**Background**

Walkers, cadets and field crews need a pocket compass that takes a bearing on a distant target and also works on a map. The product is a folding lensatic compass: the user sights the target and reads a damped dial through a lens, without lowering the instrument.

**Goals**

- Bearings in degrees and in mils, with numbers. The finest division is 1.5° or less.
- Error of the sights, dial and index together: 1° at most.
- Dial free when held 5° off level. It settles within 15 s and cannot come off its bearing in any position.
- A course can be set in steps of 5° or less. Setting takes 2 to 8 N of finger force, and the setting stays put.
- A straight edge with a 1:25,000 scale for at least 2.5 km, marked each 100 m, lying flat on the map.
- Folding parts stay at any angle against at least twice the moment of their own weight.
- A steady hold for a bare thumb 21 mm wide.
- Shut, it covers dial and sights, stays shut in a pocket, and opens with 3 to 15 N.

**Constraints**

- Shut size: 85 × 65 × 35 mm at most.
- Mass: 150 g at most.
- Loads: 30 N on the open cover; 10 N on the open lens sight; 20 N pull on the thumb hold.
- Use from −30 to +50 °C, in rain.
- Nothing in the case may pull the dial off north.
- Volume: 200,000 a year.
- The maker is a general light-goods factory with press, wire, turning, moulding, casting, finishing, printing and assembly departments. Outside firms supply fasteners, springs, optics, rubber, glass and plating.

## Design

**The map edge sets the layout**

The scale decides the shape. At 1:25,000, 2.5 km is 100 mm, and the shut case may be only 85 mm long. A one-piece edge would stop at 2,125 m. A separate sliding rule would reach, but it adds a joint that can shift the scale. I split the edge between case and lid: 15 marks at 4 mm on each half, counted from the hinge, give 120 mm or 3,000 m. The wing ends meet in the plane of the hinge axis, so they also stop the lid at 180°.

Both halves must lie on the map, so the hinge axis stands at half the shut height. The stack is bezel top at 24.2 mm, folded lens arm 2.4 mm, lid ribs and skin 2.4 mm: 29 mm, with the hinge at 14.5. The thumb loop folds over the lid and adds its 2.2 mm of wire, which makes 31.2 mm.

Base and lid are zinc die castings, painted. A moulded plastic case would be lighter, but the lid's friction comes from springs that push the hinge ears apart all its life, and plastic would creep away from them. Aluminium would hold, but its dies wear out several times sooner, which matters at 200,000 a year. Zinc also fills 1.1 mm walls and takes the scale marks straight from the die. It asks for draft, slides under the bezel's lip and at the lid's nose, and drilled pin holes, masked from paint.

**A dial that settles, and the oil that swells**

The card is SAN, Ø38.2 × 1 mm, with 72 marks of 5° and 320 of 20 mils (1.1°) moulded in. Numbers 1.3 mm high stand at each 20° and each 200 mils. A strip of hardened 420 steel, 38 × 3.7 × 0.4 mm, lies between pegs underneath and is magnetised on the finished dial. A brass hub joins them and hangs on a hardened steel point above the card's centre of mass, so gravity levels it.

For damping I compare a copper cup with oil. A 1 mm cup, Ø40 × 8 mm, is about 2,260 mm³ or 20 g. It would bring the compass to 146 g, and its damping falls with the square of the magnet's strength, which a plain steel strip has little of. Oil damps any magnet and weighs 8 g.

Oil brings expansion. Filled at 15 °C, 10 ml outgrows the capsule by 10,000 × 0.00065 × 35 ≈ 230 mm³ at 50 °C, and falls short of it by about 290 mm³ at −30 °C. A bubble to take that up would be about 8 mm across and would wander over the scale. Instead the copolyester cup has a 1 mm floor, which flexes. The clear top is keyed to the cup, and both it and the fill plug are welded ultrasonically.

The gap over the hub is 0.75 mm at room temperature, and the point stands 3.55 mm deep in the hub. Upside down, the card lifts but cannot leave.

**A bezel that clicks in frost**

The bezel is black acetal with 120 teeth, so each click is 3°. It snaps over the base's lip with 0.45 mm of overlap, a stretch of 0.45 / 22.85 = 2%. Its beads have 40° ramps, so that they strip off the mould's core.

I could hold the setting by a tight fit on the collar, but acetal shrinks more than zinc. Of 0.2 mm radial play, about 0.1 goes at −30 °C and 0.025 to paint, so a fit that drags properly when warm would seize in the cold. The ring therefore runs free, with 0.3 mm of end play, and a hairpin of 0.9 mm phosphor bronze wire does the holding. It lies beside the ring, with two legs in two tooth gaps, and its long tails run across under the capsule to keep it soft. A lug on the capsule's foot keeps its heels down.

**Three things that fold and must stay put**

*Lid.* Two bought wave washers, squeezed to 0.5 mm, press on the knuckle with 50 N each: 2 × 50 × 0.2 × 2.3 mm ≈ 46 N·mm. I estimate the lid's weight at 14 N·mm. The pin is tight in one ear only, so the washers set the friction.

*Lens arm.* This is moulded in ABS. Its barrel bears on a sprung tab of the acetal bottom plate, which saves a separate spring. The barrel overlaps the tab by 0.55 mm, of which 0.15 is play on the pin, so the tab bends 0.4 mm. That would take about 7 N on a rigid root; as the plate gives too, I estimate 4.5 N, and 4.5 × 0.25 × 3.5 mm ≈ 4 N·mm of hold against 0.4 from the arm's weight. The barrel is round throughout, so the tab presses on it at every angle.

*Thumb loop.* This is hard-drawn brass wire, 23.6 mm clear inside. Wave washers press its flat eyes on the fork with 17 N: 2 × 17 × 0.2 × 2 mm ≈ 14 N·mm. Swung over the shut lid, its legs spring 0.4 mm over two nubs on the lid's nose, so the loop is also the latch.

**Sighting**

The user looks through a notch in the arm to a 0.3 mm brass wire in the lid's slot. A clear acrylic strip, glued in from inside, closes the slot 0.4 mm outside the wire. With the arm at 45° the scales under the index line, on the dial's far side, are about 50 mm from the lens. An acrylic lens of 54 mm focal length makes marks at 0.37 mm pitch easy to separate.

**Putting it together**

The window goes into the bezel and the bezel on to the base. The dial is set on its point, and the capsule welded, filled, plugged and cemented in from below. The click spring follows, then the bottom plate with four bought M2 screws, which loads it. The lid, with its strip glued in and its wire soldered, goes between the ears, then its washers, dry, and its pin. Last come loop, arm and loop washers; the arm is held down on its tab while the rear pin goes in, and the pin is riveted.

**Check against the brief**

- Shut size: met, 75 × 57.8 × 31.2 mm.
- Mass: met, 126 g dry and 134 g with oil.
- Divisions: met, 1.1°. Numbers: met, in degrees and in hundreds of mils. They need a wider rim than marks alone, so the card's cut-outs end at a radius of 11.2 mm instead of 13, and the card weighs about 0.1 g more, of which the oil leaves the point about 0.02 g. The ruler's lands number its whole kilometres. Luminous marking is left to the buyer's word: the brief doesn't ask for any, and the model has none.
- Error of 1°: to be tested. The plays I can add up (capsule keys 0.14°, magnet pegs 0.1°, arm 0.07°) come to 0.3°, but tilt of the arm and lid on their pins is not in that.
- Free at 5°: met at room temperature, with room for 10° less about 3° of magnetic dip, as the card has no balance weight. Not shown at 50 °C: the floor sinks 0.55 mm and leaves 2.8 mm under the magnet's tips, or 8.4°, and 5.4° after the dip is too close on an estimate. The dip has to be worked out for the buyer's latitudes, and the card balanced if it is any larger. Missed in the cold by the tightest capsules, whose top touches the hub below about −26 °C. At (1.3 − 0.75) / 35 = 0.016 mm per degree, the last 4° take only 0.06 mm, but a capsule made taller inside would leave the dial looser on its point at every temperature, and it already lifts about 1.3 mm at 50 °C. Filled at 5 °C instead of 15, the capsule would stay clear of the hub down to about −36 °C, but its floor would sink further in the heat, and the tilt that this leaves the dial has to be worked out first. The model has neither change yet; a cure must be in before its release.
- Stays on its bearing: met, 3.55 mm deep against that lift.
- Settling: I expect 5 to 10 s; to be tested, above all in the cold.
- Course steps: met, 3°. Finger force, which is also what holds the setting: estimated at 3.6 N, to be tested.
- Map scale: met, 3,000 m.
- Parts stay put: met on these sums by all three. The lid holds 3.3 times its weight at a friction of 0.2. Grease on its washers might halve that, below the two asked, so they go in dry, though the paint under them then wears faster; their hold on a worn hinge is to be tested. The loop, about 3.4 g at 18 mm from its pin, needs 0.6 N·mm and has 14. The arm holds about ten times its weight. Flats on its barrel, to rest the tab when open and folded, would miss within 20° or more of both: they would leave the arm loose for about 6°, then the tab would press up to 1.4 mm off the axis, beat friction's 0.25 × 3.5 = 0.9 mm and swing it home. Under the round barrel the tab stays bent, but at half its force still holds 2 N·mm, five times the arm's weight.
- Thumb: met, 23.6 mm.
- Cover when shut: met. An open slot in the lid would leave the wire, 2 mm below the outer face, and a strip of the window open to the pocket, so the acrylic strip closes it. Rain on it may blur the sight; to be tested with a wet strip.
- Staying shut, and opening force: estimated at 6 to 8 N, to be tested.
- 10 N on the lens arm: pushed forwards, it folds. Pushed back, its 12.8 × 2.4 mm neck carries 280 N·mm, or 23 MPa, but it levers on the fork's back wall and puts about 60 N on the rear pin; to be tested.
- 30 N on the lid: pushed past flat, it bears on one wing only; to be tested.
- 20 N on the loop: met for a pull away from the case, where 10 N × 24 mm per leg gives 230 MPa, and about 340 inside the 2.5 mm bend, in hard-drawn wire that yields at about 430. Pressed against its back stop, the left leg takes the load first; with all 20 N on it the stress doubles and the wire bends for good. The base's stop must be changed to meet both legs before release; then to be tested.
- Rain: to be tested. The capsule is sealed, but water can get under the bezel.
- Nothing pulls the dial: to be tested. The steel point is magnetic, but it is round and on the axis.

I accept some smaller weaknesses. The hub has no jewel. One wire boss leaves a thin waist of steel in the lid's die. The bottom plate's mould shuts off without draft beside the tab. The capsule top can be laid on upside down, so assembly must watch for it.

The model below shows the bottom plate's tab as the arm's barrel holds it; out of its mould it stands 0.55 mm higher.

design.py (build123d, millimetres) builds the pieces and their assembly, and ends with product, the parts list, where each made piece names the folder of its shop programs. Its other words: bodies: what moves as one, the first standing still; joins: how the copies of a body hold; joints: a tree, each at 0 in the pose drawn; after: joints that move first; holds_by: the pair that keeps a setting, or hand, or load; lifted: off the floor for this move; flexible: thin and springy; stops: copies that meet at the end of a range; order: each copy with the way it comes from, and how far; show: about six seconds of the product at work; set: formed after fitting; bends: pressed aside as the other moves; yearly: how many are made in a year; spec: the ratings, loads, sizes and flows of such a product; turn: leaves its place by turning. Part 1 of 2:

FILE: design.py
"""Folding lensatic compass, lying open. The dial's axis is z; the sight line runs along -y."""
from math import atan, cos, degrees, pi, radians, sin, sqrt, tan

from build123d import *


# Case
WALL, DRAFT, BLEND = 1.1, 2, 0.5
DECK, HINGE_Z, REAR_Z = 9, 14.5, 9.4  # heights of the ruler wings and of both pins
HINGE_Y, REAR_Y = -33.5, 32.3
CLOSED_H = 2 * HINGE_Z
LID_PIN_D, LID_PIN_L, EAR_HOLE, KNUCKLE_HOLE = 2.5, 32, 2.48, 2.55  # the pin is tight in the right ear only
PIN_D, RUNNING_HOLE, MOULDED_HOLE = 2, 2.1, 2.2  # the rear pin and its holes
LID_WASHER, LOOP_WASHER, WASHER_H = (3.2, 6), (2.2, 4.5), 0.5  # bore and outside of DIN 137 A3 and A2, and their fitted height

# Ruler
RULER_X, CREASE_X, FOOT_W, EDGE_H, WING_L, SEAM = 31.4, 26.8, 0.8, 1, 61, 0.25
TICKS, LONG_TICK, TICK_PITCH = 15, 10, 4  # on each wing, counted from the hinge
TICK_W, TICK_DEPTH, TICK_L, LONG_TICK_L = 0.4, 0.3, 1.3, 2.3
PAD_X0, PAD_X1, PAD_Z = 25.7, 29.9, 6
BASE_PADS, LID_PADS = [(12.7, 25.7), (54.7, WING_L)], [(-25.5, -13.5), (-WING_L, -50)]
LIP_SLOPE = (DECK - EDGE_H) / (RULER_X - CREASE_X)
KM_TICKS, KM_H = (5, 15), 2.4  # whole kilometres, numbered on the lands
FIGURES = ("abcdef", "bc", "abdeg", "abcdg", "bcfg", "acdfg", "acdefg", "abc", "abcdefg", "abcdfg")  # strokes of 0 to 9: a to f clockwise from the top, g across the middle

# Base and bottom plate
BARREL_R, NECK_R, NECK_Z, LIP_R, LIP_Z, COLLAR_Z = 23.6, 22.65, 14, 23.3, 16.1, 17.5
BORE_R, SEAT_R, SEAT_Z, BEAD_RAMP = 21.6, 22.2, 8.6, 40
CUP_KEYS, KEY_PLAY = ((0, 2), (180, 3)), 0.05  # angle and width of the two keys that line the capsule up
BOSS_R, BOSS_D, BOSS_Z, BOSS_TIE = 26.3, 3.4, 12.5, 4
SCREW_D, SCREW_L, SCREW_HEAD_D, SCREW_BOSS_D = 2, 6, 4.48, 4.6
TAP_DRILL, TAP_DEPTH, DRILL_DEPTH = 1.6, 5.5, 7
FLANGE_X, CORNER_Y, SHOULDER_Y, LOBE, LOBE_R = -23.2, 21.5, 28.8, (-19, -18.4), 4.2
NOTCH_X, NOTCH_Y, NOTCH_R = 15.3, 23.5, 1.2
EAR_X0, EAR_X1, EAR_L, KNUCKLE_R, RAIL_Z = 12.3, 16.6, 20.5, 3.5, 13
STUD_X, STUD_Y, STUD_R, STUD_H = 14.1, -27, 1.5, 0.5
FORK_X0, FORK_X1, FORK_Y, FORK_L, FORK_WALL, FORK_FLOOR, POCKET_Y = 8.75, 11.2, 37.3, 19, 2, 3.3, 24
CHEEK_PAD_W, CHEEK_PAD_L, EYE_SEAT_X, EYE_SEAT_R = 1.6, 9.7, 11.3, 2.8
TAB_W, TAB_Y0, TAB_Y1, SLIT = 10, 24.8, 33.5, 0.4
TAB_T, TAB_TRAVEL = 1.5, 0.55
PLATE_T, PLATE_EAR_D, RING_R, RING_T = 2, 7, 21, 1.2
GUIDE_T, GUIDE_Y, HEEL_STOP_Z = 1.2, -24.8, 4.5  # for the click spring

# Lid, about the middle of its dish
LID_Y = 2 * HINGE_Y
DISH_R, DISH_WALL, DISH_DRAFT = 26.4, 1.15, 9
NOSE_W, NOSE_Y, NOSE_CORNER, NICK_W, NICK_DEPTH = 22.6, -37.8, 1.3, 1, 0.6
SLOT_W, SLOT_Y0, SLOT_Y1 = 7.5, -25.7, 14
KNUCKLE_X, KNUCKLE_Z, RAMP_ANGLE, SLEEVE_R = EAR_X0 - WASHER_H, 6.5, 56, 1.9
CRADLE_T, CRADLE_Z = 0.25, 12.5
POCKET_PAD_W, POCKET_PAD_L, POCKET_PAD_H, POCKET_PAD_Y = 8, 2, 0.2, 28.3
HOLLOW_X, HOLLOW_Y, EAR_NOTCH_X, EAR_NOTCH_L = 8.5, 2.7, 17.2, 4.8
CORE_L, CORE_W, CORE_Y, CORE_Z = 21, 3.2, 0.8, 12
RIB_W, RIB_Z, GROOVE_W, ANCHOR_BOSS_D = 1.9, 2.4, 0.6, 4.6
ANCHOR_YS, ANCHOR_Z, ANCHOR_HEAD_D, ANCHOR_HEAD_H = (20.1, -34), 1.6, 2.6, 0.4
ANCHOR_D, ANCHOR_BORE, FLARE_D, FLARE_H = 1.5, 0.4, 2.2, 0.5
WIRE_D = 0.3
STRIP_SINK, STRIP_LAP, STRIP_LAP_T = 0.1, 1, 0.5  # the clear strip lies this far below the outer face, and laps on to the lid's floor
WIRE_Z = ANCHOR_Z + ANCHOR_HEAD_H + WIRE_D / 2
SIGHT_WIRE = [(0, ANCHOR_YS[0], 0), (0, ANCHOR_YS[0], WIRE_Z), (0, ANCHOR_YS[1], WIRE_Z), (0, ANCHOR_YS[1], 0)]

# Bezel and window
BEZEL_Z0, GRIP_Z, BEZEL_Z1, BEZEL_TURN = 14.5, 18.2, 24.2, 12
TEETH, TOOTH_CIRCLE, TOOTH_R, ROOT_R = 120, 24.9, 0.42, 24.75
OPENING_R, RIM_R, RIM_T, RIM_STEP, CROWN_SAG = 20.8, 21.5, 1.2, 0.3, 0.5
BEAD_R, RECESS_R, WINDOW_R, WINDOW_T, WINDOW_FLAT, BARB, KEY_W = 22.85, 23.55, 21.45, 1.4, 0.5, 0.4, 2
BEAD_RISE = 1 / tan(radians(BEAD_RAMP))  # both beads slope enough to strip off the mould's core
BEZEL_PLAY = 0.3  # end play, which keeps the ring free on the painted collar in frost
WINDOW_Z = BEZEL_Z1 - RIM_T - WINDOW_T
LINE_W, LINE_DEPTH, LONG_LINE_R, SHORT_LINE_R, LINE_ANGLE = 0.5, 0.2, 8.8, 14.8, 45
MAGNIFIER_R, MAGNIFIER_D, MAGNIFIER_H = 16.8, 7, 0.6

# Capsule; its thin floor is the diaphragm that takes up the oil's expansion
FOOT_T, CUP_R, CUP_BORE_R, CUP_FOOT_R, CUP_Z1 = 1.5, 21.3, 20, 22.1, 19.4
FLOOR_Z, FLOOR_T = 10.6, 1
CUP_Z0 = SEAT_Z - FOOT_T
TOP_R, TOP_T, SPIGOT_H, INDEX_R, INDEX_L, INDEX_W = 21.1, 1, 0.5, 14, 10, 0.25
TOP_KEY_R, WELD_R, WELD_H = 20.3, 20.7, 0.3
PLUG_D, PLUG_TAPER, PLUG_PROUD, PLUG_R, PLUG_ANGLE = 1, 8, 0.3, 18.7, 51
POST_D, POST_Z = 4, 13
PIVOT_D, PIVOT_HEAD_D, PIVOT_HEAD_H, PIVOT_Z0, PIVOT_Z1 = 1.2, 1.8, 0.4, FLOOR_Z, 17.15
POINT_L, POINT_R, POINT_ANGLE, CONE_R = 2, 0.1, 30, 0.3
CONE_Z = PIVOT_Z1 - POINT_R + POINT_R / sin(radians(POINT_ANGLE)) - CONE_R / tan(radians(POINT_ANGLE))
PIVOT_SHANK = [(0, PIVOT_Z0), (PIVOT_HEAD_D / 2, PIVOT_Z0), (PIVOT_HEAD_D / 2, PIVOT_Z0 + PIVOT_HEAD_H), (PIVOT_D / 2, PIVOT_Z0 + PIVOT_HEAD_H),
               (PIVOT_D / 2, PIVOT_Z1 - POINT_L), (CONE_R, CONE_Z)]

# Click spring: a hairpin whose legs lie in two gaps of the teeth; its heels rock on the plate, and its tails bear under the capsule's far rim
CLICK_D, CLICK_V, CLICK_Z = 0.9, 20, 19.1
HEEL_Y, HEEL_Z, HEEL_R, KNEE_Z, TAIL_Y = -22.8, 2.3, 1.8, 14, 21
KEEPER_W, KEEPER_T, KEEPER_Z = 3.2, 1.4, 3.4  # a lug under the capsule's near rim keeps the heels behind their stop
HALF_PITCH = pi * TOOTH_CIRCLE / TEETH
CLICK_R = sqrt(TOOTH_CIRCLE**2 - HALF_PITCH**2) + sqrt((CLICK_D / 2 + TOOTH_R) ** 2 - HALF_PITCH**2)
CLICK_X, CLICK_Y = CLICK_R * sin(2 * pi / TEETH), -CLICK_R * cos(2 * pi / TEETH)
GUIDE_GAP, CLICK_LEAN = 2 * CLICK_X + CLICK_D + KEY_PLAY, atan((HEEL_Y - CLICK_Y) / (KNEE_Z - HEEL_Z))
CLICK_LEG = [(TAIL_Y, CUP_Z0 - CLICK_D / 2), (HEEL_Y, HEEL_Z), (CLICK_Y, KNEE_Z), (CLICK_Y, CLICK_Z)]
CLICK_WIRE = [*[(-CLICK_X, y, z) for y, z in CLICK_LEG], (0, CLICK_Y + CLICK_X * tan(radians(CLICK_V)), CLICK_Z), *[(CLICK_X, y, z) for y, z in CLICK_LEG[::-1]]]
CLICK_RADII = [HEEL_R] * 2 + [CLICK_D] * 3 + [HEEL_R] * 2

# Dial, north along x
CARD_R, CARD_T, CARD_Z, DIAL_TURN = 19.1, 1, 14.35, 16
MARK_W, BOLD_W, MARK_DEPTH = 0.15, 0.28, 0.15
MIL_MARKS, MIL_R, MIL_LENGTHS = 320, 18.9, (1.3, 1.7, 2.5)  # each 20, 100 and 200 mils
DEGREE_MARKS, DEGREE_R, DEGREE_LENGTHS = 72, 14.6, (0.9, 1.4)  # each 5 and 10 degrees
NUMBER_H, MIL_NUMBER_R, DEGREE_NUMBER_R = 1.3, 15.5, 12.3  # each row stands inside its marks
CUTOUT_R, SPOKE_W, CUTOUT_CORNER = 11.2, 7.2, 1.5
ARROW_R0, ARROW_R1, ARROW_W, ARROW_HEAD_W, ARROW_HEAD_L = 4.3, 11.3, 2.8, 5, 3.8
ARROW_SIDE = [(ARROW_R0, ARROW_W / 2), (ARROW_R1 - ARROW_HEAD_L, ARROW_W / 2), (ARROW_R1 - ARROW_HEAD_L, ARROW_HEAD_W / 2)]
ARROW = [*ARROW_SIDE, (ARROW_R1, 0), *[(x, -y) for x, y in ARROW_SIDE[::-1]]]
PEG_SPAN, PEG_D = 29, 1.2  # four pegs under the card line the magnet up with its north
MAGNET_T, MAGNET_W, MAGNET_L, MAGNET_TIP, MAGNET_EYE_D = 0.4, 3.7, 38, 2.4, 7.8
HUB_FLANGE_D, HUB_FLANGE_T, DOME_D, HUB_H = 6.6, 0.6, 4.8, 2.8
HUB_D, HUB_BORE_D, HUB_TAIL_D, HUB_TAIL_H, HUB_SEAT_R, DIAL_HOLE = 3.6, 2.5, 4.4, 0.35, 0.3, 3.65
HUB_GRIP, HUB_APEX = CARD_T + MAGNET_T, PIVOT_Z1 - CARD_Z - CARD_T
HUB_CONE_Z = HUB_APEX + (sqrt(2) - 1) * HUB_SEAT_R - HUB_BORE_D / 2
HUB_FLANGE = [(HUB_D / 2, 0), (HUB_FLANGE_D / 2, 0), (HUB_FLANGE_D / 2, HUB_FLANGE_T - 0.2), (HUB_FLANGE_D / 2 - 0.2, HUB_FLANGE_T)]

# Lens arm, about its pin: the leg runs along y, the paddle along z
ARM_BARREL_R, ARM_BARREL_W, ARM_W, NECK_W, RIDGE_Y, RIDGE_W = 2.5, 17.2, 16.2, 12.8, 1.3, 1.6
TAB_Z = REAR_Z - ARM_BARREL_R  # as fitted: the round barrel holds the tab bent at every angle
LEG_T, RIDGE_Z, COVE_R = 3, 3.8, 1
CHANNEL_X0, CHANNEL_X1, CHANNEL_DEPTH = 4.4, 5.6, 0.4
PADDLE_Y0, PADDLE_Y1 = BEZEL_Z1 - REAR_Z, CLOSED_H - RIB_Z - REAR_Z  # folded, it lies between bezel and lid
PADDLE_W, PADDLE_Z0, PADDLE_Z1, PADDLE_CORNER, PADDLE_DRAFT = 27.6, 9, 31, 10.5, 0.6
PADDLE_FACE = Plane((0, PADDLE_Y0, REAR_Y - OPENING_R), z_dir=(0, 1, -tan(radians(PADDLE_DRAFT))))
LENS_Z, LENS_OPENING, SIGHT_W, SIGHT_DEPTH = 21.5, 9.8, 1.4, 3
LENS_D, LENS_EDGE, LENS_SAG, LENS_SEAT_D, LENS_SEAT, LENS_FLAT = 10.8, 1.1, 0.44, 11, 1.4, 0.4
ARM_LEAN = degrees(atan((REAR_Z - DECK) / (FORK_Y - REAR_Y)))  # open, it rests on the fork's back wall

# Thumb loop, about its pin: the legs run along y, the bow along z
LOOP_D, LOOP_X, BOW_L, LOOP_BEND_R, LOOP_DROP = 2.2, 12.9, 24, 2.5, 26
LOOP_L = CLOSED_H + LOOP_D / 2 - REAR_Z  # folded, the bow lies on the lid
FLAT_T, FLAT_W, EYE_L, FLAT_Y, CRANK_Y, CRANK_ANGLE = 0.4 * LOOP_D, 1.96 * LOOP_D, 2, 2.5, 5.8, 20
SHANK_X = EYE_SEAT_X + LOOP_D / 2
CRANK_L = (LOOP_X - SHANK_X) / tan(radians(CRANK_ANGLE))
LOOP_LEG = [(SHANK_X, -EYE_L, 0), (SHANK_X, CRANK_Y, 0), (LOOP_X, CRANK_Y + CRANK_L, 0), (LOOP_X, LOOP_L, 0), (LOOP_X, LOOP_L, BOW_L)]
PIN_GRIP, PIN_HEAD_D, PIN_HEAD_H = 2 * (EYE_SEAT_X + FLAT_T + WASHER_H), 3.6, 0.6
PIN_HEAD = [(r, PIN_GRIP / 2 + z) for r, z in ((PIN_D / 2, 0), (PIN_HEAD_D / 2, 0), (PIN_HEAD_D / 2, 0.3), (PIN_D / 2, PIN_HEAD_H), (0, PIN_HEAD_H))]

# The latch: the loop's legs spring over two nubs on the shut lid's nose and rest against their far side
NUB_R, NUB_Z, NUB_BITE = 1.3, 3, 0.4
NUB_REACH = NUB_R + LOOP_D / 2
NUB_X, NUB_Y = LOOP_X - NUB_REACH + NUB_BITE, -REAR_Y - sqrt(NUB_REACH**2 - (NUB_REACH - NUB_BITE) ** 2)

LOW = (Align.CENTER, Align.CENTER, Align.MIN)
HIGH = (Align.CENTER, Align.CENTER, Align.MAX)
ALONG_X = Rot(0, 90, 0)


def drafted(outline, low, high):
    """The outline, widest at the parting and drafted down to low and up to high."""
    face = Pos(Z=DECK) * outline
    with BuildPart() as body:
        extrude(face, DECK - low, dir=(0, 0, -1), taper=DRAFT)
        extrude(face, high - DECK, dir=(0, 0, 1), taper=DRAFT)
    return body.part


def turned(*corners):
    """A solid of revolution about z from corners (radius, z) or (radius, z, fillet)."""
    with BuildPart() as body:
        with BuildSketch(Plane.XZ) as section:
            Polygon(*[corner[:2] for corner in corners], align=None)
            for r, z, blend in (corner for corner in corners if len(corner) == 3):
                fillet(section.vertices().sort_by_distance((r, z, 0))[0], blend)
        revolve(axis=Axis.Z)
    return body.part


def strip(points, y0, y1):
    """An (x, z) section that runs from y0 to y1."""
    with BuildPart() as body:
        with BuildSketch(Plane.XZ.offset(-y0)):
            Polygon(*points, align=None)
        extrude(amount=y1 - y0, dir=(0, 1, 0))
    return body.part


def knuckle(x0, x1, ramp, draft):
    """A hinge knuckle about y = 0 that stands on the deck; its -y side falls at the ramp's angle. Ends that seat a washer have no draft."""
    with BuildPart() as body:
        with BuildSketch(Plane.YZ.offset(x0)):
            with BuildLine():
                crown = CenterArc((0, HINGE_Z), KNUCKLE_R, DRAFT, 90 + ramp - DRAFT)
                feet = [crown @ end + (crown % end) * ((DECK - (crown @ end).Y) / (crown % end).Y) for end in (0, 1)]
                Polyline(crown @ 0, *feet, crown @ 1)
            make_face()
        extrude(amount=RULER_X, dir=(1, 0, 0))
        split(bisect_by=Plane((x1, 0, DECK), z_dir=(-1, 0, -tan(radians(draft)))))
        fillet(body.edges().filter_by(Axis.X, reverse=True).filter_by(lambda edge: edge.center().Z > DECK + 1), BLEND)
    return body.part


def lip_z(x):
    return DECK - (x - CREASE_X) * LIP_SLOPE


def tick(length):
    x, floor = RULER_X - length, RULER_X - TICK_DEPTH
    return strip([(x, DECK), (x, lip_z(x + TICK_DEPTH)), (floor, EDGE_H), (floor, 0), (RULER_X, 0), (RULER_X, DECK)], -TICK_W / 2, TICK_W / 2)


def figures(text, height):
    """A number in straight strokes, centred on the origin."""
    width, stroke = 0.58 * height, 0.14 * height
    x, y = (width - stroke) / 2, (height - stroke) / 2
    places = {"a": (0, y), "b": (x, y / 2), "c": (x, -y / 2), "d": (0, -y), "e": (-x, -y / 2), "f": (-x, y / 2), "g": (0, 0)}
    with BuildSketch() as number:
        for n, figure in enumerate(text):
            middle = (n - (len(text) - 1) / 2) * 0.8 * height
            for name in FIGURES[int(figure)]:
                with Locations((middle + places[name][0], places[name][1])):
                    Rectangle(*((width, stroke) if name in "adg" else (stroke, y + stroke)))
    return number.sketch


def wing(outline, way, pads):
    """A flat wing with its sloping half of the ruler, from the hinge (y = 0) along way."""
    under = RULER_X - FOOT_W - (DECK - WALL) / LIP_SLOPE
    land = Plane(((PAD_X0 + PAD_X1) / 2, 0, (DECK + PAD_Z) / 2 + TICK_DEPTH), x_dir=(0, 1, 0), z_dir=(DECK - PAD_Z, 0, PAD_X1 - PAD_X0)).location
    with BuildPart() as body:
        extrude(Pos(Z=DECK) * outline, WALL, dir=(0, 0, -1))
        add(strip([(under, DECK), (under, DECK - WALL), (RULER_X - FOOT_W, 0), (RULER_X, 0), (RULER_X, EDGE_H), (CREASE_X, DECK)], 0, way * WING_L))
        for y0, y1 in pads:  # lands for the numbers
            add(strip([(PAD_X0, DECK), (PAD_X1, PAD_Z), (PAD_X1, DECK)], y0, y1), mode=Mode.SUBTRACT)
            add(strip([(CREASE_X, DECK - WALL), (PAD_X1 + 0.1, lip_z(PAD_X1 + 0.1) - 0.2), (PAD_X1, PAD_Z), (PAD_X0, DECK)], y0, y1))
        for n in KM_TICKS:  # sunk straight down, as the die draws
            extrude(Pos(0, way * n * TICK_PITCH) * land * figures(str((TICKS + way * n) // 10), KM_H), 2 * TICK_DEPTH, dir=(0, 0, -1), mode=Mode.SUBTRACT)
        with Locations(*[(0, way * n * TICK_PITCH) for n in range(1, TICKS + 1)]):  # each 100 m
            add(tick(TICK_L), mode=Mode.SUBTRACT)
        with Locations((0, way * LONG_TICK * TICK_PITCH)):  # 500 m and 2,500 m
            add(tick(LONG_TICK_L), mode=Mode.SUBTRACT)
    return body.part

def make_base(drilled=True):
    with BuildSketch() as flange:
        Polygon((0, SHOULDER_Y), (-FORK_X1 - 0.6, SHOULDER_Y), (FLANGE_X, CORNER_Y), (FLANGE_X, 0), (0, 0), align=None)
        fillet(flange.vertices().group_by(Axis.X)[0].sort_by(Axis.Y)[-1], LOBE_R)
        with Locations(LOBE):
            Circle(LOBE_R)
            Rectangle(LOBE_R, 2 * LOBE_R, align=(Align.MIN, Align.CENTER))
    with BuildSketch() as deck:
        notch = NOTCH_Y - HINGE_Y
        Polygon((EAR_X1 - 1, SEAM), (CREASE_X, SEAM), (CREASE_X, WING_L), (NOTCH_X, WING_L), (NOTCH_X, notch),
                (FORK_X1 - 1, notch), (FORK_X1 - 1, -HINGE_Y), (EAR_X1 - 1, -HINGE_Y), align=None)
        fillet(deck.vertices().sort_by_distance((NOTCH_X, notch, 0))[0], NOTCH_R)
    with BuildSketch() as ear_plan:
        with Locations((EAR_X0, HINGE_Y)):
            Rectangle(EAR_X1 - EAR_X0, EAR_L, align=Align.MIN)
    with BuildSketch() as fork_plan:
        with Locations((0, FORK_Y)):
            Rectangle(2 * FORK_X1, FORK_L, align=(Align.CENTER, Align.MAX))
    with BuildSketch() as guides:
        with Locations((0, GUIDE_Y)), GridLocations(GUIDE_GAP + GUIDE_T, 0, 2, 1):
            Rectangle(GUIDE_T, -GUIDE_Y - BORE_R, align=(Align.CENTER, Align.MIN))

    with BuildPart() as ear:
        with Locations((0, HINGE_Y)):
            add(knuckle(EAR_X0, EAR_X1, 90 - DRAFT, DRAFT))
        extrude(ear.faces().sort_by(Axis.Z)[0], WALL)
        add(drafted(ear_plan.sketch, DECK - WALL, RAIL_Z))
        with BuildSketch(Plane.XY.offset(RAIL_Z)):  # half-round stud
            with Locations((STUD_X, STUD_Y)):
                Circle(STUD_R)
                Rectangle(STUD_R, 2 * STUD_R, align=(Align.MAX, Align.CENTER))
        extrude(amount=STUD_H, taper=10)

    with BuildPart() as boss:
        with BuildSketch(Plane.XY.offset(DECK)):
            SlotCenterToCenter(BOSS_TIE, BOSS_D)
        extrude(amount=BOSS_Z - DECK, taper=DRAFT)
        fillet(boss.edges().group_by(Axis.Z)[-1], BLEND)

    with BuildPart() as base:
        # Barrel, with the neck and lip that the bezel snaps over
        add(turned((0, PLATE_T), (BARREL_R - 0.2, PLATE_T), (BARREL_R, DECK), (LIP_R + 0.1, NECK_Z), (NECK_R, NECK_Z + 0.1),
                   (NECK_R, LIP_Z - (LIP_R - NECK_R) * BEAD_RISE), (LIP_R, LIP_Z), (LIP_R, LIP_Z + 0.5), (NECK_R, COLLAR_Z), (0, COLLAR_Z)))
        extrude(Pos(Z=DECK) * flange.sketch, WALL, dir=(0, 0, -1), taper=DRAFT)
        with Locations((0, HINGE_Y)):
            add(wing(deck.sketch, 1, BASE_PADS))
        add([ear.part, ear.part.mirror(Plane.YZ)])
        # Four bosses, which take the bottom plate's screws
        with PolarLocations(BOSS_R - BOSS_TIE / 2, 4, 45):
            add(boss.part)
        with BuildSketch(Plane.XY.offset(DECK - WALL)):
            with PolarLocations(BOSS_R - BOSS_TIE / 2, 4, 45):
                SlotCenterToCenter(BOSS_TIE, SCREW_BOSS_D)
        extrude(amount=DECK - WALL - PLATE_T, dir=(0, 0, -1), taper=DRAFT)
        # Rear fork: two cheeks, a low back wall, and a floor that is slotted for the plate's tab
        add(drafted(fork_plan.sketch, PLATE_T, RAIL_Z))
        with Locations((0, REAR_Y, DECK)):  # flat seats for the loop's eyes
            Cylinder(EYE_SEAT_R, 2 * EYE_SEAT_X, rotation=ALONG_X)
        with BuildSketch(Plane.XY.offset(RAIL_Z)):
            with Locations((0, (POCKET_Y + FORK_Y) / 2)), GridLocations(FORK_X0 + FORK_X1, 0, 2, 1):
                Rectangle(CHEEK_PAD_W, CHEEK_PAD_L)
        extrude(amount=STUD_H, taper=10)
        with BuildSketch(Plane.XY.offset(DECK)):
            with Locations((0, POCKET_Y)):
                Rectangle(2 * FORK_X0, FORK_Y, align=(Align.CENTER, Align.MIN))
        extrude(amount=RAIL_Z - DECK, taper=-DRAFT, mode=Mode.SUBTRACT)
        with BuildSketch(Plane.XY.offset(DECK)):
            with Locations((0, POCKET_Y)):
                Rectangle(2 * FORK_X0, FORK_Y - FORK_WALL - POCKET_Y, align=(Align.CENTER, Align.MIN))
        extrude(amount=DECK - FORK_FLOOR, dir=(0, 0, -1), taper=DRAFT, mode=Mode.SUBTRACT)
        with Locations((0, (TAB_Y0 + TAB_Y1) / 2, PLATE_T)):
            Box(TAB_W + 2 * SLIT, TAB_Y1 - TAB_Y0 + 2 * SLIT, FORK_FLOOR - PLATE_T, align=LOW, mode=Mode.SUBTRACT)
        # Two lugs that guide the click spring, a keyed and stepped bore for the capsule, and a slot for the spring
        add(drafted(guides.sketch, DECK - WALL, DECK + WALL))
        add(turned((0, PLATE_T), (SEAT_R + 0.2, PLATE_T), (SEAT_R, SEAT_Z), (BORE_R, SEAT_Z), (BORE_R - 0.25, COLLAR_Z), (0, COLLAR_Z)), mode=Mode.SUBTRACT)
        with BuildSketch(Plane.XY.offset(SEAT_Z)):
            for angle, width in CUP_KEYS:
                with PolarLocations(BORE_R, 1, angle):
                    Rectangle(WALL, width, align=(Align.MIN, Align.CENTER))
        extrude(amount=FOOT_T, dir=(0, 0, -1), taper=DRAFT)
        with BuildSketch(Plane.XY.offset(SEAT_Z)):
            with Locations((0, -BARREL_R)):
                Rectangle(GUIDE_GAP, 4)
        extrude(amount=SEAT_Z - PLATE_T, dir=(0, 0, -1), taper=-DRAFT, mode=Mode.SUBTRACT)
        if drilled:
            with Locations(Pos(0, HINGE_Y, HINGE_Z) * ALONG_X):
                Cylinder(EAR_HOLE / 2, EAR_X1, align=LOW, mode=Mode.SUBTRACT)
                Cylinder(KNUCKLE_HOLE / 2, EAR_X1, align=HIGH, mode=Mode.SUBTRACT)
            with Locations((0, REAR_Y, REAR_Z)):
                Cylinder(RUNNING_HOLE / 2, 2 * EYE_SEAT_X, rotation=ALONG_X, mode=Mode.SUBTRACT)
            with Locations((0, 0, PLATE_T)), PolarLocations(BOSS_R, 4, 45):
                Cylinder(SCREW_D / 2, TAP_DEPTH, align=LOW, mode=Mode.SUBTRACT)
                Cylinder(TAP_DRILL / 2, DRILL_DEPTH, align=LOW, mode=Mode.SUBTRACT)
    return base.part


def under_tab(tab_z=TAB_Z):
    """The room under the tab's leaf."""
    with BuildPart() as room:
        with BuildSketch():
            with Locations((0, TAB_Y0 + TAB_T)):
                Rectangle(2 * TAB_W, TAB_Y1, align=(Align.CENTER, Align.MIN))
        extrude(amount=tab_z - TAB_T, taper=DRAFT)
        fillet(room.edges().group_by(Axis.Z)[-1].sort_by(Axis.Y)[0], BLEND)
    return room.part


def make_bottom_plate(fitted=True):
    """Fitted, its tab is held down by the lens arm; out of the mould, it stands higher by its travel."""
    tab_z = TAB_Z if fitted else TAB_Z + TAB_TRAVEL
    with BuildPart() as plate:
        with BuildSketch(Plane.XY.offset(PLATE_T)):
            Circle(BARREL_R - 0.2)
            with PolarLocations(BOSS_R - BOSS_TIE / 2, 4, 45):
                SlotCenterToCenter(BOSS_TIE, PLATE_EAR_D)
            Rectangle(TAB_W, TAB_Y1, align=(Align.CENTER, Align.MIN))
            Rectangle(GUIDE_GAP, -GUIDE_Y, align=(Align.CENTER, Align.MAX))
        extrude(amount=PLATE_T, dir=(0, 0, -1), taper=DRAFT)
        with BuildSketch(Plane.XY.offset(PLATE_T)):
            with Locations((0, (TAB_Y0 + TAB_Y1) / 2)):
                Rectangle(TAB_W, TAB_Y1 - TAB_Y0)
        extrude(amount=tab_z - PLATE_T, taper=DRAFT)
        add(under_tab(tab_z), mode=Mode.SUBTRACT)
        # A ring holds the capsule against its shoulder; a gap in front guides the click spring, and one behind takes its tails
        add(turned((0, 0), (SEAT_R, 0), (SEAT_R, PLATE_T), (RING_R, PLATE_T, 0.4), (RING_R - 0.1, CUP_Z0), (RING_R - RING_T + 0.1, CUP_Z0), (RING_R - RING_T, PLATE_T, 0.4), (0, PLATE_T)))
        for y, z in ((-RING_R, PLATE_T), (RING_R, CUP_Z0 - 2 * CLICK_D)):
            with BuildSketch(Plane.XY.offset(z)), Locations((0, y)):
                Rectangle(GUIDE_GAP, 4 * RING_T)
            extrude(amount=CUP_Z0 - z, taper=-DRAFT / 2, mode=Mode.SUBTRACT)
        with BuildSketch(Plane.YZ):  # stop for the spring's heels
            face = [(HEEL_Y - (z - HEEL_Z) * tan(CLICK_LEAN) - CLICK_D / 2 / cos(CLICK_LEAN), z) for z in (PLATE_T, HEEL_STOP_Z)]
            Polygon(*face, (GUIDE_Y + 0.1, HEEL_STOP_Z), (GUIDE_Y, PLATE_T), align=None)
        extrude(amount=GUIDE_GAP / 2, both=True)
        with PolarLocations(BOSS_R, 4, 45):
            add(turned((0, 0), (2.3, 0), (1.1, 1.2), (1.1, PLATE_T), (0, PLATE_T)), mode=Mode.SUBTRACT)  # countersinks for ISO 10642 M2
    return plate.part


def make_screw():  # ISO 10642 M2 x 6, non-magnetic stainless
    return turned((0, 0), (SCREW_HEAD_D / 2, 0), (SCREW_D / 2, (SCREW_D - SCREW_HEAD_D) / 2), (SCREW_D / 2, 0.2 - SCREW_L), (0.8, -SCREW_L), (0, -SCREW_L))


def dish(inset, floor):
    """The lid's round dish and square nose, inset from the outside."""
    with BuildPart() as body:
        top = DISH_R - inset
        add(turned((0, floor), (top - (DECK - floor) * tan(radians(DISH_DRAFT)), floor), (top, DECK), (0, DECK)))
        with BuildSketch(Plane.XY.offset(DECK)):
            RectangleRounded(NOSE_W - 2 * inset, -NOSE_Y - inset, NOSE_CORNER - inset / 2, align=(Align.CENTER, Align.MAX))
        extrude(amount=DECK - floor, dir=(0, 0, -1), taper=DRAFT)
        fillet(body.faces().sort_by(Axis.Z)[0].edges(), 0.4 if inset else 0.7)
    return body.part


def make_lid(drilled=True):
    hinge = HINGE_Y - LID_Y
    with BuildSketch() as deck:
        Polygon((0, -WING_L), (CREASE_X, -WING_L), (CREASE_X, -SEAM), (EAR_NOTCH_X, -SEAM), (EAR_NOTCH_X, -EAR_NOTCH_L), (0, -EAR_NOTCH_L), align=None)

    with BuildPart() as lid:
        with Locations((0, hinge)):
            add(knuckle(-KNUCKLE_X, KNUCKLE_X, RAMP_ANGLE, 0))
        with BuildSketch(Plane.XY.offset(DECK)):
            Rectangle(2 * KNUCKLE_X, lid.part.bounding_box().max.Y, align=(Align.CENTER, Align.MIN))
        extrude(amount=DECK - KNUCKLE_Z, dir=(0, 0, -1), taper=DRAFT)
        with BuildSketch(Plane.YZ):  # a cradle at each end centres the washer on the pin's hole
            with Locations((hinge, DECK)):
                Rectangle(LID_WASHER[1], CRADLE_Z - DECK, align=(Align.CENTER, Align.MIN))
            with Locations((hinge, HINGE_Z)):
                Circle(LID_WASHER[1] / 2 + KEY_PLAY, mode=Mode.SUBTRACT)
        extrude(amount=KNUCKLE_X + CRADLE_T, both=True)
        add(dish(0, 0))
        with Locations(*[Pos(side * NUB_X, NUB_Y, NUB_Z) * Rot(Y=side * 90) for side in (-1, 1)]):
            Sphere(NUB_R, arc_size1=0, align=LOW)
        with Locations((0, hinge)):
            add(wing(deck.sketch, -1, LID_PADS))
        # A pocket in the knuckle, and a sleeve across it round the pin
        with BuildSketch(Plane.XY.offset(HINGE_Z + KNUCKLE_R)):
            with Locations((0, hinge + HOLLOW_Y)):
                Rectangle(2 * HOLLOW_X, DISH_R / 2, align=(Align.CENTER, Align.MAX))
            Circle(DISH_R - 0.3, mode=Mode.SUBTRACT)
        extrude(amount=HINGE_Z + KNUCKLE_R - KNUCKLE_Z - WALL, dir=(0, 0, -1), taper=DRAFT, mode=Mode.SUBTRACT)
        with BuildSketch(Plane.YZ):
            with Locations((hinge, HINGE_Z)):
                Circle(SLEEVE_R)
            Polygon((hinge - SLEEVE_R - 0.3, KNUCKLE_Z), (hinge + HOLLOW_Y, KNUCKLE_Z), (hinge + HOLLOW_Y, HINGE_Z), (hinge - SLEEVE_R, HINGE_Z), align=None)
        extrude(amount=HOLLOW_X + 1, both=True)
        with BuildSketch(Plane.XY.offset(KNUCKLE_Z + WALL)):  # low pad on the pocket's floor
            with Locations((0, POCKET_PAD_Y)):
                Rectangle(POCKET_PAD_W, POCKET_PAD_L)
        extrude(amount=POCKET_PAD_H, taper=10)
        with BuildSketch(Plane.XY.offset(KNUCKLE_Z)):  # cored from below
            with Locations((0, hinge + CORE_Y)):
                RectangleRounded(CORE_L, CORE_W, 0.6)
        extrude(amount=CORE_Z - KNUCKLE_Z, taper=DRAFT + 1, mode=Mode.SUBTRACT)
        add(dish(DISH_WALL, WALL), mode=Mode.SUBTRACT)
        with Locations((0, NOSE_Y, DECK)):  # nick on the sight line
            Box(NICK_W, 4 * DISH_WALL, NICK_DEPTH, align=HIGH, mode=Mode.SUBTRACT)
        # Anchor bosses and grooved ribs, which guard the wire and rest on the folded arm
        with BuildSketch(Plane.XY.offset(WALL)):
            with Locations(*[(0, y) for y in ANCHOR_YS]):
                Circle(ANCHOR_BOSS_D / 2)
            with Locations((0, sum(ANCHOR_YS) / 2)):
                Rectangle(RIB_W, ANCHOR_YS[0] - ANCHOR_YS[1])
        extrude(amount=RIB_Z - WALL, taper=DRAFT)
        with Locations((0, sum(ANCHOR_YS) / 2, RIB_Z)):
            Box(GROOVE_W, ANCHOR_YS[0] - ANCHOR_YS[1], RIB_Z - WIRE_Z + WIRE_D / 2, align=HIGH, mode=Mode.SUBTRACT)
        with Locations(*[(0, y) for y in ANCHOR_YS]):
            add(turned((0, 0), (FLARE_D / 2, 0), (ANCHOR_D / 2 + 0.05, FLARE_H), (ANCHOR_D / 2 + 0.05, ANCHOR_Z),
                       (ANCHOR_HEAD_D / 2 + 0.1, ANCHOR_Z), (ANCHOR_HEAD_D / 2 + 0.2, RIB_Z), (0, RIB_Z)), mode=Mode.SUBTRACT)
        with BuildSketch():
            with Locations((0, (SLOT_Y0 + SLOT_Y1) / 2)):
                SlotOverall(SLOT_Y1 - SLOT_Y0, SLOT_W, rotation=90)
        extrude(amount=RIB_Z, taper=-DRAFT, mode=Mode.SUBTRACT)
        if drilled:
            with Locations((0, hinge, HINGE_Z)):
                Cylinder(KNUCKLE_HOLE / 2, 2 * KNUCKLE_X, rotation=ALONG_X, mode=Mode.SUBTRACT)
    return lid.part


def make_sight_strip():
    """Clear, and glued in from inside: it fills the slot outside the wire and laps on to the lid's floor."""
    length, width = SLOT_Y1 - SLOT_Y0 - 2 * KEY_PLAY, SLOT_W - 2 * KEY_PLAY
    with BuildPart() as pane:
        with BuildSketch(Plane.XY.offset(STRIP_SINK)):
            SlotOverall(length, width, rotation=90)
        extrude(amount=WALL - STRIP_SINK, taper=-DRAFT)
        with BuildSketch(Plane.XY.offset(WALL)):  # ends short of the ribs
            SlotOverall(length - 0.2, width + 2 * STRIP_LAP, rotation=90)
        extrude(amount=STRIP_LAP_T, taper=DRAFT)
    return pane.part


def make_lid_pin():  # ISO 2338 2.5 x 32, non-magnetic stainless
    r, lead = LID_PIN_D / 2, LID_PIN_D / 10
    return turned((0, 0), (r - lead, 0), (r, lead), (r, LID_PIN_L - lead), (r - lead, LID_PIN_L), (0, LID_PIN_L))


def make_spring_washer(bore, d):  # one pair gives the lid its friction, a lighter pair the loop; drawn flat
    return turned((bore / 2, 0), (d / 2, 0), (d / 2, WASHER_H), (bore / 2, WASHER_H))


def make_anchor():
    top, bore = ANCHOR_Z + ANCHOR_HEAD_H, ANCHOR_BORE / 2
    return turned((bore, 0), (FLARE_D / 2, 0), (ANCHOR_D / 2 + 0.05, FLARE_H), (ANCHOR_D / 2, FLARE_H), (ANCHOR_D / 2, ANCHOR_Z), (ANCHOR_HEAD_D / 2, ANCHOR_Z),
                  (ANCHOR_HEAD_D / 2, top - 0.15), (ANCHOR_HEAD_D / 2 - 0.15, top), (bore + 0.15, top), (bore, top - 0.15))


def wire_form(points, d, radii):
    """Round wire through the corners, each bent to its radius."""
    with BuildPart() as wire:
        with BuildLine() as path:
            FilletPolyline(*points, radius=radii)
        with BuildSketch(Plane(points[0], z_dir=Vector(points[1]) - Vector(points[0]))):
            Circle(d / 2)
        sweep(path=path.wire())
    return wire.part


def make_sighting_wire():
    """Threaded through both anchors, pulled to 6 N by its tails, soldered, and snipped flush outside."""
    return wire_form(SIGHT_WIRE, WIRE_D, [WIRE_D] * 2)


def make_click_spring():
    return wire_form(CLICK_WIRE, CLICK_D, CLICK_RADII)


def make_bezel():
    seat, pane, barb = WINDOW_R + 0.1, WINDOW_Z + WINDOW_T, WINDOW_R - BARB
    bead_z = LIP_Z - BEZEL_PLAY - (LIP_R - BEAD_R) * BEAD_RISE
    crown = [(ROOT_R - RIM_STEP, GRIP_Z), (RIM_R + RIM_STEP, BEZEL_Z1 - RIM_STEP)]
    rim = [(RIM_R, BEZEL_Z1 - RIM_STEP), (RIM_R - 0.1, BEZEL_Z1), (OPENING_R, BEZEL_Z1), (OPENING_R, pane)]
    window_bead = [(seat, pane), (seat, WINDOW_Z + (seat - barb) * BEAD_RISE), (barb, WINDOW_Z), (barb, WINDOW_Z - 0.3), (seat + 0.2, WINDOW_Z - 1.3)]
    case_bead = [(seat + 0.4, COLLAR_Z), (RECESS_R, COLLAR_Z), (RECESS_R, bead_z + (RECESS_R - BEAD_R) * BEAD_RISE), (BEAD_R, bead_z), (BEAD_R, bead_z - 0.3), (RECESS_R, BEZEL_Z0)]
    with BuildPart() as bezel:
        with BuildSketch(Plane.XZ):
            with BuildLine():
                SagittaArc(*crown, -CROWN_SAG)
                Polyline(crown[1], *rim, *window_bead, *case_bead, (ROOT_R, BEZEL_Z0), (ROOT_R, GRIP_Z), crown[0])
            make_face()
        revolve(axis=Axis.Z)
        with BuildSketch(Plane.XY.offset(BEZEL_Z0)):
            with PolarLocations(TOOTH_CIRCLE, TEETH, 180 / TEETH):
                Circle(TOOTH_R)
        extrude(amount=GRIP_Z - BEZEL_Z0)
        with Locations((0, seat, WINDOW_Z)):  # key that turns the window
            Box(KEY_W, 2 * (seat - barb), WINDOW_T, align=LOW)
    return bezel.part


def lens_cap(d, sag):
    """A spherical cap that stands on z = 0."""
    with BuildPart() as cap:
        with BuildSketch(Plane.XZ):
            with BuildLine():
                Polyline((0, sag), (0, 0), (d / 2, 0))
                RadiusArc((0, sag), (d / 2, 0), (d * d / 4 + sag * sag) / (2 * sag))
            make_face()
        revolve(axis=Axis.Z)
    return cap.part


def make_window():
    with BuildPart() as window:
        add(turned((0, 0), (WINDOW_R - BARB, 0), (WINDOW_R, BARB * BEAD_RISE), (WINDOW_R, WINDOW_T), (0, WINDOW_T)))  # bevelled to lie on the bead
        with Locations((0, WINDOW_R)):  # notch for the bezel's key
            Box(KEY_W + 0.1, 2 * BARB + 0.3, WINDOW_T, align=LOW, mode=Mode.SUBTRACT)
        with Locations((WINDOW_R, 0)):  # flat under the bezel's rim, which keeps the gate's vestige off the seat
            Box(2 * WINDOW_FLAT, WINDOW_R, WINDOW_T, align=LOW, mode=Mode.SUBTRACT)
        with Locations(Location((0, -MAGNIFIER_R, 0), (180, 0, 0))):
            add(lens_cap(MAGNIFIER_D, MAGNIFIER_H))
        for start, angle in ((LONG_LINE_R, -90), (SHORT_LINE_R, -90 - LINE_ANGLE)):
            with Locations((0, 0, WINDOW_T)), PolarLocations((start + OPENING_R) / 2, 1, angle):
                Box(OPENING_R - start, LINE_W, LINE_DEPTH, align=HIGH, mode=Mode.SUBTRACT)
    return window.part

def make_capsule_cup():
    under = FLOOR_Z - FLOOR_T
    with BuildPart() as cup:
        add(turned((0, under), (CUP_BORE_R - 0.1, under, BLEND), (CUP_BORE_R, CUP_Z0), (CUP_FOOT_R, CUP_Z0), (CUP_FOOT_R, SEAT_Z), (CUP_R, SEAT_Z, 0.25), (TOP_R, CUP_Z1),
                   (CUP_BORE_R, CUP_Z1), (CUP_BORE_R - 0.15, FLOOR_Z, BLEND), (POST_D / 2, FLOOR_Z, BLEND), (POST_D / 2 - 0.3, POST_Z), (0, POST_Z)))
        add(make_pivot(), mode=Mode.SUBTRACT)  # moulded in
        with BuildSketch(Plane.XY.offset(CUP_Z0)), Locations((0, -CUP_BORE_R)):  # keeper over the click spring's heels
            Rectangle(KEEPER_W, KEEPER_T, align=(Align.CENTER, Align.MAX))
        extrude(amount=CUP_Z0 - KEEPER_Z, dir=(0, 0, -1), taper=DRAFT / 2)
        for angle, width in CUP_KEYS:  # notches for the base's keys
            with Locations((0, 0, CUP_Z0)), PolarLocations(CUP_FOOT_R, 1, angle):
                Box(2 * (CUP_FOOT_R - BORE_R + KEY_PLAY), width + KEY_PLAY, FOOT_T, align=LOW, mode=Mode.SUBTRACT)
        with Locations((0, CUP_BORE_R, CUP_Z1)):  # notch for the top's key
            Box(KEY_W + KEY_PLAY, 2 * (TOP_KEY_R - CUP_BORE_R + KEY_PLAY), SPIGOT_H + 0.2, align=HIGH, mode=Mode.SUBTRACT)
    return cup.part

def make_capsule_top():  # welded ultrasonically: the ridge on its land melts into the cup's rim
    with BuildPart() as top:
        add(turned((0, -SPIGOT_H), (CUP_BORE_R - 0.1, -SPIGOT_H), (CUP_BORE_R - 0.05, 0), (WELD_R - WELD_H / 2, 0), (WELD_R, -WELD_H), (WELD_R + WELD_H / 2, 0),
                   (TOP_R, 0), (TOP_R, TOP_T), (0, TOP_T)))
        with Locations((0, TOP_KEY_R - TOP_T / 2)):  # key that keeps the index on the sight line
            Box(KEY_W, TOP_T, SPIGOT_H, align=HIGH)
        with Locations((0, 0, -SPIGOT_H)), PolarLocations(PLUG_R, 1, PLUG_ANGLE):  # tapered fill hole
            add(make_fill_plug(), mode=Mode.SUBTRACT)
        with Locations((0, -INDEX_R, TOP_T)):  # index line
            Box(INDEX_W, INDEX_L, LINE_DEPTH, align=HIGH, mode=Mode.SUBTRACT)
    return top.part


def make_fill_plug():  # a cone that wedges in its seat, and is welded there ultrasonically
    with BuildPart() as plug:
        with BuildSketch():
            Circle(PLUG_D / 2)
        extrude(amount=SPIGOT_H + TOP_T + PLUG_PROUD, taper=-PLUG_TAPER)
    return plug.part


def make_pivot():
    with BuildPart() as pivot:
        with BuildSketch(Plane.XZ):
            with BuildLine():
                tip = CenterArc((0, PIVOT_Z1 - POINT_R), POINT_R, POINT_ANGLE, 90 - POINT_ANGLE)
                Polyline(tip @ 1, *PIVOT_SHANK, tip @ 0)
            make_face()
        revolve(axis=Axis.Z)
    return pivot.part


def card_marks():
    """Each tick as (angle, outer radius, length, width); degrees and hundreds of mils are bold."""
    mils = [(360 * n / MIL_MARKS, MIL_R, MIL_LENGTHS[(n % 5 == 0) + (n % 10 == 0)], MARK_W if n % 5 else BOLD_W) for n in range(MIL_MARKS)]
    return mils + [(360 * n / DEGREE_MARKS, DEGREE_R, DEGREE_LENGTHS[n % 2 == 0], BOLD_W) for n in range(DEGREE_MARKS)]


def card_numbers():
    """Hundreds of mils at each 200 and degrees at each 20, clockwise as bearings run, with their tops outwards."""
    numbers = [(360 * n / 64, MIL_NUMBER_R, n) for n in range(0, 64, 2)] + [(n, DEGREE_NUMBER_R, n) for n in range(0, 360, 20)]
    return [Rot(Z=-angle) * Pos(r) * Rot(Z=-90) * face for angle, r, n in numbers for face in figures(str(n), NUMBER_H).faces()]


def make_card():  # moulded, so that the scales and the north arrow are sunk in it
    numbers = card_numbers()
    with BuildSketch() as cutouts:
        Circle(CUTOUT_R)
        Rectangle(2 * CARD_R, SPOKE_W, mode=Mode.SUBTRACT)
        Rectangle(SPOKE_W, 2 * CARD_R, mode=Mode.SUBTRACT)
        fillet(cutouts.vertices(), CUTOUT_CORNER)
    with BuildPart() as card:
        with BuildSketch():
            Circle(CARD_R)
            Circle(DIAL_HOLE / 2, mode=Mode.SUBTRACT)
            add(cutouts.sketch, mode=Mode.SUBTRACT)
        extrude(amount=CARD_T)
        with GridLocations(PEG_SPAN, MAGNET_W + PEG_D + KEY_PLAY, 2, 2):
            Cylinder(PEG_D / 2, MAGNET_T, align=HIGH)
        with BuildSketch(Plane.XY.offset(CARD_T)):
            Polygon(*ARROW, align=None)
            add([Rot(Z=angle) * Pos(r - length / 2) * Face.make_rect(length, width) for angle, r, length, width in card_marks()] + numbers)
        extrude(amount=-MARK_DEPTH, mode=Mode.SUBTRACT)
    return card.part


def make_magnet():
    with BuildPart() as magnet:
        with BuildSketch() as blank:
            tip, side = MAGNET_L / 2, MAGNET_W / 2
            Polygon((tip, 0), (tip - MAGNET_TIP, side), (MAGNET_TIP - tip, side), (-tip, 0), (MAGNET_TIP - tip, -side), (tip - MAGNET_TIP, -side), align=None)
            Circle(MAGNET_EYE_D / 2)
            fillet(blank.vertices().filter_by(lambda v: abs(v.X) < MAGNET_EYE_D / 2 - 0.1 or abs(v.X) > MAGNET_EYE_D), 0.5)
            Circle(DIAL_HOLE / 2, mode=Mode.SUBTRACT)
        extrude(amount=MAGNET_T)
    return magnet.part


def make_hub():
    """Its flange lies on the card at z = 0; the tail is staked over the magnet. The seat is rounder than the pivot's tip, so they meet in a point."""
    end = -HUB_GRIP - HUB_TAIL_H
    with BuildPart() as hub:
        with BuildSketch(Plane.XZ):
            with BuildLine():
                seat = CenterArc((0, HUB_APEX - HUB_SEAT_R), HUB_SEAT_R, 45, 45)
                Line(seat @ 1, (0, HUB_H))
                Polyline(seat @ 0, (HUB_BORE_D / 2, HUB_CONE_Z), (HUB_BORE_D / 2, end), (HUB_TAIL_D / 2, end),
                         (HUB_TAIL_D / 2, -HUB_GRIP), (HUB_D / 2, -HUB_GRIP), *HUB_FLANGE, (DOME_D / 2, HUB_FLANGE_T))
                TangentArc((0, HUB_H), (DOME_D / 2, HUB_FLANGE_T), tangent=(1, 0))
            make_face()
        revolve(axis=Axis.Z)
    return hub.part


def make_lens_arm():
    with BuildPart() as paddle:
        with BuildSketch(Plane.XZ.offset(-PADDLE_Y1)):
            with Locations((0, PADDLE_Z0)):
                RectangleRounded(PADDLE_W, PADDLE_Z1 - PADDLE_Z0, PADDLE_CORNER, align=(Align.CENTER, Align.MIN))
            Rectangle(NECK_W, LENS_Z, align=(Align.CENTER, Align.MIN))
            with Locations((0, PADDLE_Z1)):
                SlotOverall(2 * SIGHT_DEPTH, SIGHT_W, rotation=90, mode=Mode.SUBTRACT)
            with Locations((0, LENS_Z)):
                Circle(LENS_OPENING / 2, mode=Mode.SUBTRACT)
        extrude(amount=2 * LEG_T)
        split(bisect_by=PADDLE_FACE)
        with BuildSketch(Plane.XZ.offset(-PADDLE_Y1)):  # lens seat
            with Locations((0, LENS_Z)):
                Circle(LENS_SEAT_D / 2)
        extrude(amount=LENS_SEAT, mode=Mode.SUBTRACT)
    with BuildPart() as arm:
        with BuildSketch():  # tapered leg, with a shallow channel
            side = [(ARM_W / 2, RIDGE_Y), (ARM_W / 2, ARM_BARREL_R), (NECK_W / 2, PADDLE_Y0), (NECK_W / 2, PADDLE_Y1)]
            Polygon(*side, *[(-x, y) for x, y in side[::-1]], align=None)
        extrude(amount=LEG_T)
        floor = LEG_T - CHANNEL_DEPTH
        add(strip([(-CHANNEL_X0, floor), (CHANNEL_X0, floor), (CHANNEL_X1, LEG_T), (-CHANNEL_X1, LEG_T)], 0, PADDLE_Y1), mode=Mode.SUBTRACT)
        with BuildSketch(Plane.YZ):  # barrel and ridge
            Circle(ARM_BARREL_R)
            with Locations((RIDGE_Y, RIDGE_Z / 2)):
                RectangleRounded(RIDGE_W, RIDGE_Z, BLEND)
        extrude(amount=ARM_BARREL_W / 2, both=True)
        with BuildSketch(Plane.YZ), Locations((PADDLE_Y0 - COVE_R, floor + COVE_R)):  # cove at the paddle's root
            Rectangle(COVE_R, COVE_R, align=(Align.MIN, Align.MAX))
            Circle(COVE_R, mode=Mode.SUBTRACT)
        extrude(amount=CHANNEL_X1, both=True)
        add(paddle.part)
        Cylinder(MOULDED_HOLE / 2, ARM_BARREL_W, rotation=ALONG_X, mode=Mode.SUBTRACT)
    return arm.part


def make_lens():  # plano-convex, focal length 54: the scales are sharp with the arm at 40 to 50 degrees
    with BuildPart() as lens:
        Cylinder(LENS_D / 2, LENS_EDGE, align=HIGH)
        add(lens_cap(LENS_OPENING - 0.2, LENS_SAG))
        with Locations((LENS_D / 2, 0)):  # flat that keeps the gate's vestige off the seat
            Box(2 * LENS_FLAT, LENS_D, LENS_EDGE, align=HIGH, mode=Mode.SUBTRACT)
    return lens.part


def make_thumb_loop():
    round_y = FLAT_Y + 1.2 * LOOP_D
    with BuildPart() as loop:
        with Locations((EYE_SEAT_X, -EYE_L, 0)):  # square-ended flat, with the crank in the round wire behind it
            Box(FLAT_T, EYE_L + FLAT_Y, FLAT_W, align=(Align.MIN, Align.MIN, Align.CENTER))
        with BuildSketch(Plane.XZ.offset(-FLAT_Y)), Locations((EYE_SEAT_X + FLAT_T / 2, 0)):
            Rectangle(FLAT_T, FLAT_W)
        with BuildSketch(Plane.XZ.offset(-round_y)), Locations((SHANK_X, 0)):
            Circle(LOOP_D / 2)
        loft()
        with BuildLine() as path:
            FilletPolyline((SHANK_X, round_y, 0), *LOOP_LEG[1:-1], (LOOP_X, LOOP_L, BOW_L - LOOP_X), radius=LOOP_BEND_R)
            TangentArc((LOOP_X, LOOP_L, BOW_L - LOOP_X), (0, LOOP_L, BOW_L), tangent=(0, 0, 1))
        with BuildSketch(Plane.XZ.offset(-round_y)), Locations((SHANK_X, 0)):
            Circle(LOOP_D / 2)
        sweep(path=path.wire())
        mirror(about=Plane.YZ)
        Cylinder(RUNNING_HOLE / 2, 2 * LOOP_X, rotation=ALONG_X, mode=Mode.SUBTRACT)
    return loop.part


def make_rear_pin():
    """Headed at the top, and riveted over at the bottom."""
    return turned(*[(r, -z) for r, z in PIN_HEAD[::-1]], *PIN_HEAD)


AT_LID, AT_HINGE, AT_REAR = Pos(0, LID_Y), Pos(0, HINGE_Y, HINGE_Z), Pos(0, REAR_Y, REAR_Z)
AT_ARM, AT_DIAL = AT_REAR * Rot(X=-ARM_LEAN), Pos(Z=CARD_Z) * Rot(Z=DIAL_TURN)
LID_WASHER_X, LOOP_WASHER_X = (EAR_X0 + KNUCKLE_X) / 2, (PIN_GRIP - WASHER_H) / 2

if __name__ == "__main__":
    screw, anchor = make_screw(), make_anchor()
    lid_washer, loop_washer = make_spring_washer(*LID_WASHER), make_spring_washer(*LOOP_WASHER)
    assembly = Compound(children=[
        Location() * make_base(),  # Base-1
        Location() * make_bottom_plate(),  # Bottom plate-1
        *[place * Rot(X=180) * screw for place in PolarLocations(BOSS_R, 4, 45)],  # Screw
        Location() * make_click_spring(),  # Click spring-1
        Location() * make_capsule_cup(),  # Capsule cup-1
        Pos(Z=CUP_Z1) * make_capsule_top(),  # Capsule top-1
        Rot(Z=PLUG_ANGLE) * Pos(PLUG_R, 0, CUP_Z1 - SPIGOT_H) * make_fill_plug(),  # Fill plug-1
        Location() * make_pivot(),  # Pivot-1
        AT_DIAL * make_card(),  # Card-1
        AT_DIAL * Pos(Z=-MAGNET_T) * make_magnet(),  # Magnet-1
        AT_DIAL * Pos(Z=CARD_T) * make_hub(),  # Hub-1
        Rot(Z=BEZEL_TURN) * make_bezel(),  # Bezel-1
        Rot(Z=BEZEL_TURN) * Pos(Z=WINDOW_Z) * make_window(),  # Window-1
        AT_LID * make_lid(),  # Lid-1
        AT_LID * Pos(0, (SLOT_Y0 + SLOT_Y1) / 2) * make_sight_strip(),  # Sight strip-1
        *[AT_LID * Pos(0, y) * anchor for y in ANCHOR_YS],  # Anchor
        AT_LID * make_sighting_wire(),  # Sighting wire-1
        AT_HINGE * ALONG_X * Pos(Z=-LID_PIN_L / 2) * make_lid_pin(),  # Lid pin-1
        *[AT_HINGE * ALONG_X * Pos(Z=side * LID_WASHER_X - WASHER_H / 2) * lid_washer for side in (-1, 1)],  # Lid washer
        *[AT_REAR * ALONG_X * Pos(Z=side * LOOP_WASHER_X - WASHER_H / 2) * loop_washer for side in (-1, 1)],  # Loop washer
        AT_ARM * make_lens_arm(),  # Lens arm-1
        AT_ARM * Pos(0, PADDLE_Y1 - LENS_SEAT, LENS_Z) * Rot(X=90) * make_lens(),  # Lens-1
        AT_REAR * Rot(X=-LOOP_DROP) * make_thumb_loop(),  # Thumb loop-1
        AT_REAR * Rot(0, -90, 0) * make_rear_pin(),  # Rear pin-1
    ])

OLIVE = "#5c6444"
